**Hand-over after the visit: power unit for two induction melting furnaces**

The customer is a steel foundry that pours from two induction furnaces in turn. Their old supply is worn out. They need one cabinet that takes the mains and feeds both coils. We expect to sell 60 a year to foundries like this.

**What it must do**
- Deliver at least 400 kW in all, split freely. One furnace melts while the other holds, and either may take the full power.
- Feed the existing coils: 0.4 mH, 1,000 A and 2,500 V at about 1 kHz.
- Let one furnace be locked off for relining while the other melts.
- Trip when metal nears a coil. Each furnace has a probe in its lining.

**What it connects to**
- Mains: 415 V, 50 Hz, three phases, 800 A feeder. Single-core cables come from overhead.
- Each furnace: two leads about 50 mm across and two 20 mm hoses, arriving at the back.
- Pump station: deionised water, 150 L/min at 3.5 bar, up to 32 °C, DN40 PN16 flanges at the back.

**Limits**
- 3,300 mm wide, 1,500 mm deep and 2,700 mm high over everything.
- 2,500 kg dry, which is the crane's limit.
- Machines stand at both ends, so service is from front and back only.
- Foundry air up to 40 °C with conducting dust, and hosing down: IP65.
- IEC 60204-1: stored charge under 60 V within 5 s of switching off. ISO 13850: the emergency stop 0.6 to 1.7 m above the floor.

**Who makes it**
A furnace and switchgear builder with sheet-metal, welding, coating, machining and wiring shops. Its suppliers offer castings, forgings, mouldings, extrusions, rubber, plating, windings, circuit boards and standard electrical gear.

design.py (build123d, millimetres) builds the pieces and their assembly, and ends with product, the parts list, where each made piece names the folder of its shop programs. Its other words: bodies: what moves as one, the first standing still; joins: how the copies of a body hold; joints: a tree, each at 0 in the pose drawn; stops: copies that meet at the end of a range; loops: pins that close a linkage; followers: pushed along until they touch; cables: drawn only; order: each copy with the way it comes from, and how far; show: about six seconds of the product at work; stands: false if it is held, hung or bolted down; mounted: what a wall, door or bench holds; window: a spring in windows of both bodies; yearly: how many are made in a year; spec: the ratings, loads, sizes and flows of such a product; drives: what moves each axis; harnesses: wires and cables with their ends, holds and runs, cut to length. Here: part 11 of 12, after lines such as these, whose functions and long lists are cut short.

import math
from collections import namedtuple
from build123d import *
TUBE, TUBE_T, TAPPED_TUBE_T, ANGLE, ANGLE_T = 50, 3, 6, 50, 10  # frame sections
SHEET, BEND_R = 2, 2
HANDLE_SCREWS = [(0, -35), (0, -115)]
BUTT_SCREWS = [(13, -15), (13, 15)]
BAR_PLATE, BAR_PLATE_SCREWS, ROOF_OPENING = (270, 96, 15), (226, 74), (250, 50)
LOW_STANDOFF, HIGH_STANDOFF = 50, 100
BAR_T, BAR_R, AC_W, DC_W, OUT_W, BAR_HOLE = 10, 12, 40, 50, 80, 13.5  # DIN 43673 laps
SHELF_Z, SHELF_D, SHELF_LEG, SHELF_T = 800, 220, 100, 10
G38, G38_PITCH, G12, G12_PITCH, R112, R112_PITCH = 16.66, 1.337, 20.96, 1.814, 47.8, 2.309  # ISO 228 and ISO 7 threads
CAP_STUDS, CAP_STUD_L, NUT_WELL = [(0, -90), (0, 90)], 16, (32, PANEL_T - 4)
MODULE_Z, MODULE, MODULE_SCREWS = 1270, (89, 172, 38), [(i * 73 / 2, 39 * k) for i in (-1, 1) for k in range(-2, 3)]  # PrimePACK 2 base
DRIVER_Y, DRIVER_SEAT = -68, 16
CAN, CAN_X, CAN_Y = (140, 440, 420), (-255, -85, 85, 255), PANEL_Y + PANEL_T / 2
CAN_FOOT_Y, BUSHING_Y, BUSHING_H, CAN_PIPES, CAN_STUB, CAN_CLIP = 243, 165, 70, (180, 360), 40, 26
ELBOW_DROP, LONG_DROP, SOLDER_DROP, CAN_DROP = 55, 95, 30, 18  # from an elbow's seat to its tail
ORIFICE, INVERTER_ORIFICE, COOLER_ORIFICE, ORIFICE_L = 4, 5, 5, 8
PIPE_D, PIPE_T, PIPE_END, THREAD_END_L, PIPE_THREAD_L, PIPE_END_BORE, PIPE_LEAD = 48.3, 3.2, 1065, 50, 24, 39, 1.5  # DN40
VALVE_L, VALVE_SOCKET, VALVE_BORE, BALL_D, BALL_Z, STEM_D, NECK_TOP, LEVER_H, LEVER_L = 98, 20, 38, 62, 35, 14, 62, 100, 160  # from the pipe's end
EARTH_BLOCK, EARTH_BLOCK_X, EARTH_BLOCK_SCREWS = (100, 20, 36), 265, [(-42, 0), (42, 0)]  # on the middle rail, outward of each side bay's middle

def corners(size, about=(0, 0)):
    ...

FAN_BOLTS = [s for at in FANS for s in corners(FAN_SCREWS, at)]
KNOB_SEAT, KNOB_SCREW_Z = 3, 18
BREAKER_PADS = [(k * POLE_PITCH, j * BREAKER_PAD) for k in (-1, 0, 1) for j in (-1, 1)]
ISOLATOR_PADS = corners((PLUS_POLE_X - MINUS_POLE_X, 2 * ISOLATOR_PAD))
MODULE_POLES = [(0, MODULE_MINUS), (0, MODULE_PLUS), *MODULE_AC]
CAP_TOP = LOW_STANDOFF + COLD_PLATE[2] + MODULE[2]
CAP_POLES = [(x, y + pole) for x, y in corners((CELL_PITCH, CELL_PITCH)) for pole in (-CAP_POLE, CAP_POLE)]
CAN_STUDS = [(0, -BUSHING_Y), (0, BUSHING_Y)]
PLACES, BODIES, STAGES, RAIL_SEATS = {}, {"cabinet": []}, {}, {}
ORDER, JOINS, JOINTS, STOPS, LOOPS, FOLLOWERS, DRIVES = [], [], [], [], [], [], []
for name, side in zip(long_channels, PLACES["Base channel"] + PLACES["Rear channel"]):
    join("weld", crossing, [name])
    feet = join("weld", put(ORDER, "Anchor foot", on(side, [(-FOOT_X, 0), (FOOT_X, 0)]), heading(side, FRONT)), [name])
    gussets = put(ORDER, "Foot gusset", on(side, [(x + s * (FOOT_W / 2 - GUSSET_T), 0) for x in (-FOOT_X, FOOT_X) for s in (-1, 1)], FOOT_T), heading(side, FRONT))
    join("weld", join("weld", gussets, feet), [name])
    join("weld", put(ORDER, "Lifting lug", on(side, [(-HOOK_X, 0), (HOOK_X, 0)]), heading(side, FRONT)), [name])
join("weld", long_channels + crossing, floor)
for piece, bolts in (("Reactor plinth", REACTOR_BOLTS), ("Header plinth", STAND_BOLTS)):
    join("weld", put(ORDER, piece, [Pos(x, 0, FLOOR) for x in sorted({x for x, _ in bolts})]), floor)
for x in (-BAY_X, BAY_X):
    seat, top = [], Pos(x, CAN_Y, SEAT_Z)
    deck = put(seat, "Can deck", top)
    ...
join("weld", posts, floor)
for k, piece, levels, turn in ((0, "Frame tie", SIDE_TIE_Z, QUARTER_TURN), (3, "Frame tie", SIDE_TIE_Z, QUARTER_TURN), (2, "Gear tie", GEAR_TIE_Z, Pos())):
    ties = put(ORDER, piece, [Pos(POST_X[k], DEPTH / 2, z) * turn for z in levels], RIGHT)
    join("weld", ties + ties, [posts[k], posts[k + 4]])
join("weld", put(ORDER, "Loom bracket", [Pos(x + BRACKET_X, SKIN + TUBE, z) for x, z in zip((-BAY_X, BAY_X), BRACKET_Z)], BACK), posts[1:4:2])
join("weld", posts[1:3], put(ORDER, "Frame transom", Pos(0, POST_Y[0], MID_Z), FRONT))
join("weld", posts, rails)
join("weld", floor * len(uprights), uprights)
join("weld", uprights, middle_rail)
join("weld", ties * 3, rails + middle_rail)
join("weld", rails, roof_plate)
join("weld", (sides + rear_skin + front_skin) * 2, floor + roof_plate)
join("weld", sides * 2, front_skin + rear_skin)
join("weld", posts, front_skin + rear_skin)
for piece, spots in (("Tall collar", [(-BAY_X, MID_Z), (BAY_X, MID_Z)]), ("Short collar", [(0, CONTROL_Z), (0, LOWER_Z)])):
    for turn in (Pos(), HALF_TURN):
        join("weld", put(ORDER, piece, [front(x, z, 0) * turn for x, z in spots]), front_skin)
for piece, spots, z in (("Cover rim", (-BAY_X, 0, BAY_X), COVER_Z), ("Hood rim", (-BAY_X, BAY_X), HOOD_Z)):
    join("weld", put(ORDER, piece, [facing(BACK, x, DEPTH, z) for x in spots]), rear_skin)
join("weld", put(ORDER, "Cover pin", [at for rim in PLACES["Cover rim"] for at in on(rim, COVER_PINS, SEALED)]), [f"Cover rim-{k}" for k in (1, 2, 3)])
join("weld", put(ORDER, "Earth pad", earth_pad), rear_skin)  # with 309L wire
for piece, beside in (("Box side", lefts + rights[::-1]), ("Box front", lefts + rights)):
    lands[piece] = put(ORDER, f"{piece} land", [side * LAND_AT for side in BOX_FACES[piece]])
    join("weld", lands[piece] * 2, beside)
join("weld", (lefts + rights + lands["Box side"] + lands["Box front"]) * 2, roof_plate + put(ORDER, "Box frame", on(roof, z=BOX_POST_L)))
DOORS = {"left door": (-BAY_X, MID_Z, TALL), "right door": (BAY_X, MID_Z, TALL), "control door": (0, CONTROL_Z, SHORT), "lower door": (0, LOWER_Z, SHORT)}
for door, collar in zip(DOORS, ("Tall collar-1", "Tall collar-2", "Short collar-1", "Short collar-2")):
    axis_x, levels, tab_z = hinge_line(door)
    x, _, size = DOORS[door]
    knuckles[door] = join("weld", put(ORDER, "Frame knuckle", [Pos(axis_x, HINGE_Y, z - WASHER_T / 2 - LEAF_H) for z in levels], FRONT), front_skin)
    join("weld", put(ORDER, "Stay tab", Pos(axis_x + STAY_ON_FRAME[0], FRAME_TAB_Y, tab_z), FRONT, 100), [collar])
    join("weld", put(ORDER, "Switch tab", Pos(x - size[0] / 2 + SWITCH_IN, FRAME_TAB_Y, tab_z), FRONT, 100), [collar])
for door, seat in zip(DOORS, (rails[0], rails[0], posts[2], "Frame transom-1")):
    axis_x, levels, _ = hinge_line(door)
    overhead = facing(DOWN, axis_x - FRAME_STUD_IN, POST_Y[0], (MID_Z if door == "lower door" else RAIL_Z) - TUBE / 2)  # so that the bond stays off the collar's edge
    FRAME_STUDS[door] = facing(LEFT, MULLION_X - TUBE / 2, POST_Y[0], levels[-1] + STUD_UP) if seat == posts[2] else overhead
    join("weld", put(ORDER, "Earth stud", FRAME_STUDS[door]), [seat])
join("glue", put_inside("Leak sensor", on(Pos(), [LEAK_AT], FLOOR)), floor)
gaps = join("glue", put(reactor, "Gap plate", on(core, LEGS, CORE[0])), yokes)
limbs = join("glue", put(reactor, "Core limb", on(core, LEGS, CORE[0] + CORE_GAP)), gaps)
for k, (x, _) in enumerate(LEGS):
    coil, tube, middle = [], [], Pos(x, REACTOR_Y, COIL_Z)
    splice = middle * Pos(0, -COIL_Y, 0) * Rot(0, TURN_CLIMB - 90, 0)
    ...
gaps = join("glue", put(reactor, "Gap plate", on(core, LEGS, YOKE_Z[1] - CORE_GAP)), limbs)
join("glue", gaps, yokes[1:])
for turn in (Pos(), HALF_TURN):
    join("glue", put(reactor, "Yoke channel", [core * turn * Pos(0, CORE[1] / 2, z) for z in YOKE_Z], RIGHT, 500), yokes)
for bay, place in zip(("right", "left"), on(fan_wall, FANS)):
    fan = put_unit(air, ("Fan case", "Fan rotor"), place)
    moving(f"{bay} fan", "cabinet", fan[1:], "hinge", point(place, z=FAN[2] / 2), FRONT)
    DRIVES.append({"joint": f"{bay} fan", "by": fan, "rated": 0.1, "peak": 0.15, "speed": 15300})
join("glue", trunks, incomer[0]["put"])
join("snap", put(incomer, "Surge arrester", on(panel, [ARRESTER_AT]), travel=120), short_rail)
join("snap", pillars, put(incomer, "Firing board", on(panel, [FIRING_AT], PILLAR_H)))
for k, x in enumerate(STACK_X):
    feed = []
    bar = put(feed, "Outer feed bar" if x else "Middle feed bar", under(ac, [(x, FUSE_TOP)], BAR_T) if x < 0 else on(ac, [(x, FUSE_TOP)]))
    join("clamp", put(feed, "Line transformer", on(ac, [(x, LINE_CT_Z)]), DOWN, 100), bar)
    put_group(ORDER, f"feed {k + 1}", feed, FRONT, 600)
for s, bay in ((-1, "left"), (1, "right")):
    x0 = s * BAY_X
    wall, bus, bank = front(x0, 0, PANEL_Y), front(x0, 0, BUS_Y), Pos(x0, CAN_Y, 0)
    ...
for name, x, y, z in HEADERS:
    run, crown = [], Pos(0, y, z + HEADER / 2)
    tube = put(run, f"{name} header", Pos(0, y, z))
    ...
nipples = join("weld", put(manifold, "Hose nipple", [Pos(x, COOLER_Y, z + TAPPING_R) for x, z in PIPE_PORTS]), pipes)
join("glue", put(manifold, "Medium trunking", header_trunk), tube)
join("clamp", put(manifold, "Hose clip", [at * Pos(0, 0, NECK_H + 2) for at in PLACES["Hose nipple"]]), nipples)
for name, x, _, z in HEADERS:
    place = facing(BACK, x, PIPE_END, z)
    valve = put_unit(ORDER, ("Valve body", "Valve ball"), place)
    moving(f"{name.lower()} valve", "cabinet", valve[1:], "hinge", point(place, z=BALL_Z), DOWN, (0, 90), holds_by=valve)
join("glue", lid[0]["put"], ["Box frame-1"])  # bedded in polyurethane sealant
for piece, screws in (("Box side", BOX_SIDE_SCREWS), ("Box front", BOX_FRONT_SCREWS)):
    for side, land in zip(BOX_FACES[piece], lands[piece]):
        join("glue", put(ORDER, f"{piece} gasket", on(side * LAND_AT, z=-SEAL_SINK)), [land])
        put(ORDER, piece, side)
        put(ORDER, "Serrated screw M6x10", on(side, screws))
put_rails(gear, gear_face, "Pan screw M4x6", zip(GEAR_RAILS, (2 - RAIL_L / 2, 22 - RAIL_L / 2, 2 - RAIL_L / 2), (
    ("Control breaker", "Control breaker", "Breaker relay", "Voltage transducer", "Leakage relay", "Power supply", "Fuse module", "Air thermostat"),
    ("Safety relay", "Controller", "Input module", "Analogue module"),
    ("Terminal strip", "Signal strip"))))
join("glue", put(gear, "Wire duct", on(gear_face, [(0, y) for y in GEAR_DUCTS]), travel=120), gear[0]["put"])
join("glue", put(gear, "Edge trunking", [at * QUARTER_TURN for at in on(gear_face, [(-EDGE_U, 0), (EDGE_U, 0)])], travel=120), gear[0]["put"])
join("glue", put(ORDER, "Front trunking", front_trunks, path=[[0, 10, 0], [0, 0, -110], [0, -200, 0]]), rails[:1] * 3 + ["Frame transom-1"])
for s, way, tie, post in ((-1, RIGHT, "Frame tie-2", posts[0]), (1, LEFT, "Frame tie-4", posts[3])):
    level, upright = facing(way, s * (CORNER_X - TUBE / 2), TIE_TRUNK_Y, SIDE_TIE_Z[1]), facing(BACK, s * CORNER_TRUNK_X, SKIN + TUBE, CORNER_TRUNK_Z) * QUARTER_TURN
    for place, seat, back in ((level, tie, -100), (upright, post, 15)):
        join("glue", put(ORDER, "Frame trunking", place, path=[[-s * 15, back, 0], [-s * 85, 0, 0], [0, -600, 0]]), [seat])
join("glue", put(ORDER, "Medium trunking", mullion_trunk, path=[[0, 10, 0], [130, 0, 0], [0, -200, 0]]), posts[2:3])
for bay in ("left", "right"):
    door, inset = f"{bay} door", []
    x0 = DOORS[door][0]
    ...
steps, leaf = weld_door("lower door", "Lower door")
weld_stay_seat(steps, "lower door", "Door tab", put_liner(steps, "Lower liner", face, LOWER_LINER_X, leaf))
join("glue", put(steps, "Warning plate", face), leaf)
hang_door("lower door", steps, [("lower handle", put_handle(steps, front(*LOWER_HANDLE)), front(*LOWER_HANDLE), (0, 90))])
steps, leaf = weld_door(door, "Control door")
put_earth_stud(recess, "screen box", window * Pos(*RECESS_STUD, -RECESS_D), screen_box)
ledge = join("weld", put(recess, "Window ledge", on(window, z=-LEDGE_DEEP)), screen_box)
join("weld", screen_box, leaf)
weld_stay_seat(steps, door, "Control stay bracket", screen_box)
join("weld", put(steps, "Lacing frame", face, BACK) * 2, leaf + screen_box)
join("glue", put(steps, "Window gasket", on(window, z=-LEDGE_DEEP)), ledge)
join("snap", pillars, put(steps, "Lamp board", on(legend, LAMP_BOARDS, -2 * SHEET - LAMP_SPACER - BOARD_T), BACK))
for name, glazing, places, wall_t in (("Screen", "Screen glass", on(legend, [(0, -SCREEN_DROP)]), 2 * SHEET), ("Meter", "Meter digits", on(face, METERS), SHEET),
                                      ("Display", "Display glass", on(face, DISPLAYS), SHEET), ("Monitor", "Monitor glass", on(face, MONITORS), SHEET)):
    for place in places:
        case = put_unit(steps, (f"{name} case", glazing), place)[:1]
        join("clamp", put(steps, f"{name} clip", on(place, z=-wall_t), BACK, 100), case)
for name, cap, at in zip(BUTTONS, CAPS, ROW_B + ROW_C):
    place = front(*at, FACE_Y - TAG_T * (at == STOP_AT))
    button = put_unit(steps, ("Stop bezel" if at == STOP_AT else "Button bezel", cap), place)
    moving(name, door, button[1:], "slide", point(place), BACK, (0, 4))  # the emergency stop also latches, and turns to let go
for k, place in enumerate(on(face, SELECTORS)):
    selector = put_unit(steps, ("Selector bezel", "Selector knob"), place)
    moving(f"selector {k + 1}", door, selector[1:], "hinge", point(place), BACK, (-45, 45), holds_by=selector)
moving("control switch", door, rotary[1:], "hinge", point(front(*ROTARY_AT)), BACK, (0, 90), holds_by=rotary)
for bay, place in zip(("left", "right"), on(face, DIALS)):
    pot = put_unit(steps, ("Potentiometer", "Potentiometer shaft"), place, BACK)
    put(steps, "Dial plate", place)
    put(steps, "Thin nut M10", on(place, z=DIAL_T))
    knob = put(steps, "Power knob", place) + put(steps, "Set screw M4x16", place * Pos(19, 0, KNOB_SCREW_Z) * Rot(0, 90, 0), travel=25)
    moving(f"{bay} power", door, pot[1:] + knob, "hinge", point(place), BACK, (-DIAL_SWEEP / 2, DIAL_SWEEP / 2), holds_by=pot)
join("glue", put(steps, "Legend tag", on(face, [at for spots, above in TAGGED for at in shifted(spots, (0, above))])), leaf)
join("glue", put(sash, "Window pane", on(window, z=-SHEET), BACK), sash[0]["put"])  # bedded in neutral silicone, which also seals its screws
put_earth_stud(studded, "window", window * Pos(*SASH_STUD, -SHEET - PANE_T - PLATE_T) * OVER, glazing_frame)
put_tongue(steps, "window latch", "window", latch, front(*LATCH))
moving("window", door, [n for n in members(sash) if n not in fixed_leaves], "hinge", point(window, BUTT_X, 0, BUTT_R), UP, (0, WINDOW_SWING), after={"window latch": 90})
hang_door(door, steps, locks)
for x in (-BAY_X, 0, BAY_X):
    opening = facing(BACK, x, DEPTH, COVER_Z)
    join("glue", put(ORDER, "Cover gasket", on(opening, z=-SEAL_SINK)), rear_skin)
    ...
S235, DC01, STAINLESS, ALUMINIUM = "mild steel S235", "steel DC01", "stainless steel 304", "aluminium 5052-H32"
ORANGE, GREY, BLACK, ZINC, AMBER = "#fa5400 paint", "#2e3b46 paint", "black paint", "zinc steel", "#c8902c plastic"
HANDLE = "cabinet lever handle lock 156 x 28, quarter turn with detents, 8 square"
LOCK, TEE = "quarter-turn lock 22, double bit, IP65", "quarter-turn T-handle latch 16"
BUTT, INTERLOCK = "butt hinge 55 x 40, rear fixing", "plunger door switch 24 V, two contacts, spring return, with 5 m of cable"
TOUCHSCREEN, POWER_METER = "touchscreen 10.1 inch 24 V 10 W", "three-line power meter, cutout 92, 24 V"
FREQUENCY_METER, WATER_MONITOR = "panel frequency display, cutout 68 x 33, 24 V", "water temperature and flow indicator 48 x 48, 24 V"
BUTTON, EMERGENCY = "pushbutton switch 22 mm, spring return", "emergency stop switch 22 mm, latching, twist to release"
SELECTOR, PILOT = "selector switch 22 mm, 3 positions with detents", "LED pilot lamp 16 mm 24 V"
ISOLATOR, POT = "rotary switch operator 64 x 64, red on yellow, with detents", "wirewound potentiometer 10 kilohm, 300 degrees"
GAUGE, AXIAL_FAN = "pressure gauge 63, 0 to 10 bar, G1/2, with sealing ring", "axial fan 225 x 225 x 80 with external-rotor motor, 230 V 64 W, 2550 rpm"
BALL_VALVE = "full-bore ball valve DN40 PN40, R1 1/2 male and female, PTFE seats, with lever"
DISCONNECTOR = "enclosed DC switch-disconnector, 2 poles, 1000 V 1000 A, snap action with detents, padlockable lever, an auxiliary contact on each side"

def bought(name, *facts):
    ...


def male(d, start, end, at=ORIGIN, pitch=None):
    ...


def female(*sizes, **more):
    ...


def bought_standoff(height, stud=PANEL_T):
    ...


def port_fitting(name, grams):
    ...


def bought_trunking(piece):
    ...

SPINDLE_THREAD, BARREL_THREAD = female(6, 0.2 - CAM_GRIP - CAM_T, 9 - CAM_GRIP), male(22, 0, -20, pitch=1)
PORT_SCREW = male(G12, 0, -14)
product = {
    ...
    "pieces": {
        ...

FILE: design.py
        "Cover pin": bought("plain weld pin 6 x 25, ISO 13918", GREY, S235, 6),
        "Board pillar": bought("snap-lock board support 10 high, M3 male, for a 3.2 hole", "white plastic", "PA6", 0.4, male(3, 0, -6)),
        "Snap pillar": bought("snap-lock board support 6 high, M3 female, for a 3.2 hole", "white plastic", "PA6", 0.2, female(3, 0, 5)),
        "Cable grommet": bought("open grommet for a 40 hole", "black rubber", "rubber EPDM", 7),
        "Pipe grommet": bought("pipe grommet 48 for a 60 hole", "black rubber", "rubber EPDM", 13),
        "Floor drain": bought("duckbill drain grommet, 50 bore, for a 60 hole", "black rubber", "rubber EPDM", 25),
        "Lead sleeve": bought("split sealing sleeve 60 for leads of 28 to 54, with blanking core", "black rubber", "rubber EPDM", 120),
        "Hose grommet": bought("sealing grommet 30 x 30 for a hose of 20, with blanking core", "black rubber", "rubber EPDM", 30),
        "Mains gland": bought("cable gland M50 x 1.5, IP68, with blanking plug", "black plastic", "PA6", 75, male(50, 0, -15, pitch=1.5)),
        "Field socket": bought("panel socket M16, 12 poles, 24 V, IP67, with cap", "chrome", "brass", 30, male(16, 0, -18, pitch=1)),
        "Probe socket": bought("high-voltage panel socket M16, 1 pole, 5 kV, IP67, with cap", "red plastic", "PBT-GF30", 30, male(16, 0, -18, pitch=1)),
        "Latch tongue": bought("lock cam 55 x 5 with lead-in ramps, 8 square", ZINC, "steel", 42),
        "Handle case": bought(HANDLE, "chrome", "zinc", 210, female(5, 0, 9, HANDLE_SCREWS)),
        "Handle lever": bought(HANDLE, "chrome", "zinc", 180, SPINDLE_THREAD),
        "Lock case": bought(LOCK, "chrome", "zinc", 55, male(22, 0, -25, pitch=1.5)),
        "Lock insert": bought(LOCK, "blackened steel", "zinc", 25, SPINDLE_THREAD),
        "Latch case": bought(TEE, "black plastic", "zinc", 25, male(16, 0, -25, pitch=1)),
        "Latch tee": bought(TEE, "black plastic", "zinc", 60, SPINDLE_THREAD),
        "Butt fixed": bought(BUTT, BLACK, "zinc", 40, female(4, 0, 5, BUTT_SCREWS)),
        "Butt moving": bought(BUTT, BLACK, "zinc", 35, female(4, 0, 5, [(-u, v) for u, v in BUTT_SCREWS])),
        "Door switch": bought(INTERLOCK, "red plastic", "PA6", 60),
        "Switch plunger": bought(INTERLOCK, "steel", "steel", 10),
        "Screen case": bought(TOUCHSCREEN, "#6b7780 plastic", "PC", 900),
        "Screen glass": bought(TOUCHSCREEN, "#a9b1b0 plastic", "PC", 100),
        "Meter case": bought(POWER_METER, "black plastic", "PC", 320),
        "Meter digits": bought(POWER_METER, "#9c2410 plastic", "PC", 10),
        "Display case": bought(FREQUENCY_METER, "black plastic", "PC", 130),
        "Display glass": bought(FREQUENCY_METER, "#3a1c1c plastic", "PC", 3),
        "Monitor case": bought(WATER_MONITOR, "#9aa0a3 plastic", "PC", 140),
        "Monitor glass": bought(WATER_MONITOR, "#2e2a2a plastic", "PC", 3),
        "Screen clip": bought("ratchet panel clip for the screen", "black plastic", "PA6", 45),
        "Meter clip": bought("ratchet panel clip for the meter", "black plastic", "PA6", 20),
        "Display clip": bought("ratchet panel clip for the display", "black plastic", "PA6", 12),
        "Monitor clip": bought("ratchet panel clip for the monitor", "black plastic", "PA6", 10),
        "Button bezel": bought(BUTTON, "chrome", "zinc", 25, BARREL_THREAD),
        "Green cap": bought(BUTTON, "#0f9d6c plastic", "PA6", 4),
        "Red cap": bought(BUTTON, "#c62408 plastic", "PA6", 4),
        "Yellow cap": bought(BUTTON, "#fdd21c plastic", "PA6", 4),
        "Black cap": bought(BUTTON, "#3d4245 plastic", "PA6", 4),
        "Trip head": bought(BUTTON, "#d92c08 plastic", "PA6", 9),
        "Stop bezel": bought(EMERGENCY, "chrome", "zinc", 25, BARREL_THREAD),
        "Stop head": bought(EMERGENCY, "#c62408 plastic", "PA6", 12),
        "Stop plate": bought("yellow backing disc for an emergency stop", "#fdd21c plastic", "PVC", 4),
        "Selector bezel": bought(SELECTOR, "black plastic", "PA6", 12, BARREL_THREAD),
        "Selector knob": bought(SELECTOR, "black plastic", "PA6", 9),
        "Contact block": bought("contact block 1 NO + 1 NC, 24 V, with ring nut", "dark grey plastic", "PA6", 30, female(22, 0, -8, pitch=1)),
        "Stop contacts": bought("contact block 2 NC, positive opening, 24 V, with ring nut", "dark grey plastic", "PA6", 30, female(22, 0, -8, pitch=1)),
        "Pilot bezel": bought(PILOT, "chrome", "brass", 15, male(16, 0, -20, pitch=1)),
        "Pilot lens": bought(PILOT, "#0f9d6c plastic", "PC", 2),
        "Rotary plate": bought(ISOLATOR, "#fdd21c plastic", "PA6", 35, BARREL_THREAD),
        "Rotary knob": bought(ISOLATOR, "#d92c08 plastic", "PA6", 20),
        "Rotary contacts": bought("cam switch body, 2 poles, 415 V 25 A, with ring nut", "dark grey plastic", "PA6", 110, female(22, 0, -8, pitch=1)),
        "Potentiometer": bought(POT, "dark grey plastic", "brass", 50, male(10, 8, -SHEET, pitch=0.75)),
        "Potentiometer shaft": bought(POT, "steel", "steel", 9),
        "Power knob": bought("fluted knob with a 64 skirt for a 6 shaft", "black plastic", "bakelite", 50, [{"male": False, "d": 4, "pitch": 0.7, "from": [25, 0, KNOB_SCREW_Z], "to": [3, 0, KNOB_SCREW_Z]}]),
        "Low standoff": bought_standoff(LOW_STANDOFF),
        "Shelf standoff": bought_standoff(LOW_STANDOFF, SHELF_T),
        "High standoff": bought_standoff(HIGH_STANDOFF),
        "Breaker": bought("moulded-case circuit breaker, 3 poles, 415 V 800 A 50 kA, with remote operator 230 V, auxiliary contacts, voltage taps on its load side and undervoltage release 24 V", "#34373b plastic", "BMC", 16000, female(12, LOW_STANDOFF, LOW_STANDOFF - 10, BREAKER_PADS)),
        "Fused tap": bought("busbar tap M6 with fuse, 1000 V AC and DC, 6 A, 50 kA", "light grey plastic", "PA6", 35, male(6, 0, -8)),
        "Core-balance transformer": bought("core-balance current transformer, type B, window 200 x 40, with a screened lead", "#8e2a22 plastic", "cast epoxy", 1600, female(6, 0, 16, corners(BAR_PLATE_SCREWS))),
        "Isolator case": bought(DISCONNECTOR, "light grey plastic", "BMC", 4800, female(12, HIGH_STANDOFF, HIGH_STANDOFF - BAR_T, ISOLATOR_PADS)),
        "Isolator lever": bought(DISCONNECTOR, "black plastic", "PA6", 200),
        "Pad cover": bought("clip-on terminal cover for the DC switch-disconnector", "clear", "PC", 45),
        "Fuse": bought("semiconductor fuse aR 690 V 900 A, DIN 43653 size 2, 110 centres", "white plastic", "steatite", 700),
        "Line transformer": bought("current transformer 800/1 A with screw clamp for a 40 x 10 bar", "#8e2a22 plastic", "PC", 400),
        "Output transformer": bought("current transformer 1500/1 A, 3 kHz, with screw clamp for an 80 x 10 bar", "#8e2a22 plastic", "PC", 600),
        "Thyristor": bought("disc thyristor 1600 V 1200 A, 75 x 26, poles 47, with centring pins", "white plastic", "copper", 520),
        "Disc spring": bought("disc spring DIN 2093 A 71 (71 x 36 x 4, free height 5.6)", "blackened steel", "spring steel", 92),
        "Snubber": bought("twin RC snubber module 0.47 uF 33 ohm 690 V", "#1f62b8 plastic", "PC", 260),
        "Bleed resistor": bought("aluminium-housed resistor 10 kilohm, 200 W in free air, with silicone leads", "aluminium", "aluminium", 550),
        "Discharge resistor": bought("aluminium-housed pulse resistor 47 ohm, 5 kJ, with silicone leads", "aluminium", "aluminium", 550),
        "Discharge contactor": bought("sealed DC contactor, normally closed, 1000 V 50 A, coil 24 V, with auxiliary contact", "black plastic", "PA6", 140),
        "Chopper module": bought("self-supplied IGBT braking chopper 1200 V 200 A, terminals plus, minus and two for the resistor, on at 800 V and off at 760 V, with freewheel diode, snubber and two fault contacts", "black plastic", "PBT-GF30", 350),
        "Chopper fuse": bought("stud fuse holder M8 x 16 with conical spring washer and fuse gR 14 x 51, 1000 V DC 32 A, 50 kA", "light grey plastic", "PA6", 80, male(8, 0, -16)),
        "Ground-leak detector": bought("two-channel furnace ground-leak detector 24 V, inputs 3 kV behind 100 kilohms, with test button, trip and signal contacts", "light grey plastic", "PC", 900),
        "Dump resistor": bought("aluminium-housed pulse resistor 4.7 ohm, 10 kJ, with silicone leads and thermal switch", "aluminium", "aluminium", 700),
        "Control transformer": bought("control transformer 415/230 V 500 VA", "#8c8f93 paint", "steel", 7500),
        "Sync transformer": bought("three-phase synchronising transformer 415/15 V 10 VA, with fuses", "black plastic", "cast epoxy", 1100),
        "Feedback transformer": bought("voltage transformer 3000/15 V, 1 kHz, with fuses", "#7a3320 plastic", "cast epoxy", 1400),
        "IGBT module": bought("half-bridge IGBT module 1200 V 900 A with diodes and thermistor, 172 x 89", "#e4e2da plastic", "copper", 850, female(8, MODULE[2], MODULE[2] - 16, MODULE_POLES) + female(4, DRIVER_SEAT, 6, [(0, DRIVER_Y)])),
        "Gate driver": bought("plug-on two-channel IGBT gate driver 15 V 4 W, with captive screw and two looped Micro-Fit headers", "green plastic", "FR4", 35, male(4, 0, -6)),
        "Link capacitor": bought("DC link film capacitor 4500 uF 900 V 400 A, 240 x 276 x 104, four pairs of terminals, earth stud M6", "aluminium", "aluminium", 8000, male(12, 0, -CAP_STUD_L, CAP_STUDS) + female(8, CAP_TOP, CAP_TOP - 16, CAP_POLES)),
        "Snubber capacitor": bought("IGBT snubber film capacitor 2 uF 1200 V, lugs at 38", "#e0b81c plastic", "PP", 110),
        "Tank capacitor": bought("water-cooled furnace capacitor 16 uF 3000 V 1 kHz 900 kvar, dead case, with discharge resistor and hose clip", "aluminium", "aluminium", 40000, male(14, CAN[2] + BUSHING_H, CAN[2] + BUSHING_H + 25, CAN_STUDS)),
        "Hose tail": port_fitting("hose tail G3/8 x 13", 50),
        "Branch orifice": port_fitting(f"restrictor hose tail G3/8 x 13, orifice {ORIFICE},", 55),
        "Inverter orifice": port_fitting(f"restrictor hose tail G3/8 x 13, orifice {INVERTER_ORIFICE},", 55),
        "Swivel elbow": port_fitting(f"swivel hose elbow G3/8 x 13, drop {ELBOW_DROP},", 120),
        "Long elbow": port_fitting(f"swivel hose elbow G3/8 x 13, drop {LONG_DROP},", 160),
        "Solder elbow": bought("barbed hose elbow 13 with capillary socket for 14 tube, with ear clip", "copper", "copper", 90),
        "Can elbow": bought("compression elbow for 14 tube with barbed hose tail 13 and ear clip", "stainless steel", STAINLESS, 110),
        "Pipe clip": bought("rubber-lined pipe clip 20 on an M8 stud, with lock nut", ZINC, "steel", 80, male(8, 0, -ANGLE_T)),
        "Hose union": bought("flat-seal hose union G3/8 x 13 with swivel nut, sealing ring and ear clip", "stainless steel", STAINLESS, 70, male(G38, 0, -10, pitch=G38_PITCH)),
        "Solder tail": bought("barbed hose tail 13 with capillary socket for 14 tube, with ear clip", "copper", "copper", 40),
        "Hose clip": bought("hose ear clip 20", "stainless steel", STAINLESS, 4),
        "Winding coupling": bought("capillary coupling for 16 tube, EN 1254-1", "#1f7a45 paint", "copper", 13),
        "Pressure sensor": bought("pressure transmitter 0 to 10 bar, G1/2, 24 V, with sealing ring and M12 connector", "stainless steel", STAINLESS, 230, PORT_SCREW),
        "Flow sensor": bought("flow and temperature sensor, G1/2, 24 V, with sealing ring and M12 connector", "stainless steel", STAINLESS, 250, PORT_SCREW),
        "Flow switch": bought("flow and temperature switch G3/8 x 13, opens under 4.5 L/min or over 55 C, 24 V, with sealing ring, ear clip and Superseal socket", "stainless steel", STAINLESS, 180, male(G38, 0, -10, pitch=G38_PITCH)),
        "Leak sensor": bought("self-adhesive leak sensor for deionised water, 24 V, with 3 m of cable", "black plastic", "ABS", 40),
        "Gauge case": bought(GAUGE, "stainless steel", STAINLESS, 190, PORT_SCREW),
        "Air vent": bought("automatic air vent G1/2, 10 bar, with sealing ring", "stainless steel", STAINLESS, 190, PORT_SCREW),
        "Drain plug": bought("hexagon plug G1/2 with sealing ring", "stainless steel", STAINLESS, 85, PORT_SCREW),
        "Valve body": bought(BALL_VALVE, "stainless steel", STAINLESS, 1050, female(R112, -VALVE_SOCKET, 0, pitch=R112_PITCH) + male(R112, VALVE_L - PIPE_THREAD_L, VALVE_L, pitch=R112_PITCH)),
        "Valve ball": bought(BALL_VALVE, "stainless steel", STAINLESS, 650),
        "Water flange": bought("threaded flange EN 1092-1 type 13, DN40 PN16", "stainless steel", STAINLESS, 1900, female(R112, -32, 0, pitch=R112_PITCH)),
        "Fan case": bought(AXIAL_FAN, BLACK, "aluminium", 1400),
        "Fan rotor": bought(AXIAL_FAN, BLACK, "steel", 700),
        "Cooler coil": bought("finned air-to-water heat exchanger 480 x 240, copper tube, 150 W/K, with plenum and hose clips", "aluminium", "copper", 4500, female(4, 0, 9, FAN_BOLTS)),
        "DIN rail": bought("DIN rail 35 x 7.5, 320 long", ZINC, "steel", 105),
        "Short rail": bought("DIN rail 35 x 7.5, 100 long", ZINC, "steel", 33),
        "Wire duct": bought_trunking("Wire duct"),
        "Long trunking": bought_trunking("Long trunking"),
        "Front trunking": bought_trunking("Front trunking"),
        "Edge trunking": bought_trunking("Edge trunking"),
        "Medium trunking": bought_trunking("Medium trunking"),
        "Short trunking": bought_trunking("Short trunking"),
        "Frame trunking": bought_trunking("Frame trunking"),
        "Earth block": bought("earth terminal block, 6 ways of 16 mm2, with two captive screws M6", "brass", "brass", 400, male(6, 0, -TAPPED_TUBE_T, EARTH_BLOCK_SCREWS)),
        "Control breaker": bought("miniature circuit breaker, 2 poles, 415 V 3 A, curve D, 25 kA", "light grey plastic", "PA6", 220),
        "Surge arrester": bought("surge arrester type 2, 3 poles, 415 V, with fuses", "light grey plastic", "PA6", 360),
        "Leakage relay": bought("residual current monitor, type B, 24 V", "light grey plastic", "PA6", 200),
        "Voltage transducer": bought("isolating voltage transducer 1000 V DC to 10 V, supply 24 V", "light grey plastic", "PA6", 150),
        "Power supply": bought("rail power supply 230 V to 24 V 10 A", "aluminium", "PA6", 900),
        "Fuse module": bought("fused distribution module for a rail, 24 V, 8 channels of 3.15 A with their 0 V terminals", "light grey plastic", "PA6", 170),
        "Controller": bought("PLC 24 V, 24 inputs and 4 on a plug-in board, 16 relay outputs, two RS-485 ports", "dark grey plastic", "PA6", 480),
        "Input module": bought("PLC digital module 24 V, 16 inputs", "dark grey plastic", "PA6", 210),
        "Analogue module": bought("PLC analogue module 24 V, 6 inputs, 2 outputs of 10 V", "dark grey plastic", "PA6", 180),
        "Safety relay": bought("two-channel safety relay 24 V", "#fdd21c plastic", "PA6", 190),
        "Breaker relay": bought("changeover interface relay 24 V 8 A on a socket", "#1f62b8 plastic", "PA6", 60),
        "Terminal strip": bought("terminal block for a rail, 20 ways of 4 mm2, 800 V 32 A, with earth ways and bridges", "light grey plastic", "PA6", 180),
        "Signal strip": bought("three-level terminal block for a rail, 108 ways of 1.5 mm2, 500 V 15 A, with bridges", "light grey plastic", "PA6", 440),
        "Gate supply": bought("rail DC converter 24 V to 15 V 60 W", "light grey plastic", "PA6", 200),
        "Air thermostat": bought("enclosure thermostat for a rail, opens at 55 C, 24 V", "light grey plastic", "PA6", 45),
    },
    "bodies": BODIES,

    # glue: the self-adhesive backs of foam, trunking and labels; sealant under pane and gland plate;
    #   epoxy in the cold plates and laminated buses; varnish in the reactor
    # clamp: each hose clip grips its nipple or tube through the hose's wall
    "joins": JOINS,
    "joints": sorted(JOINTS, key=lambda joint: (joint["on"] != "cabinet", joint["on"] not in DOORS)),
    "stops": STOPS,
    "loops": LOOPS,
    "followers": FOLLOWERS,
    "drives": DRIVES,
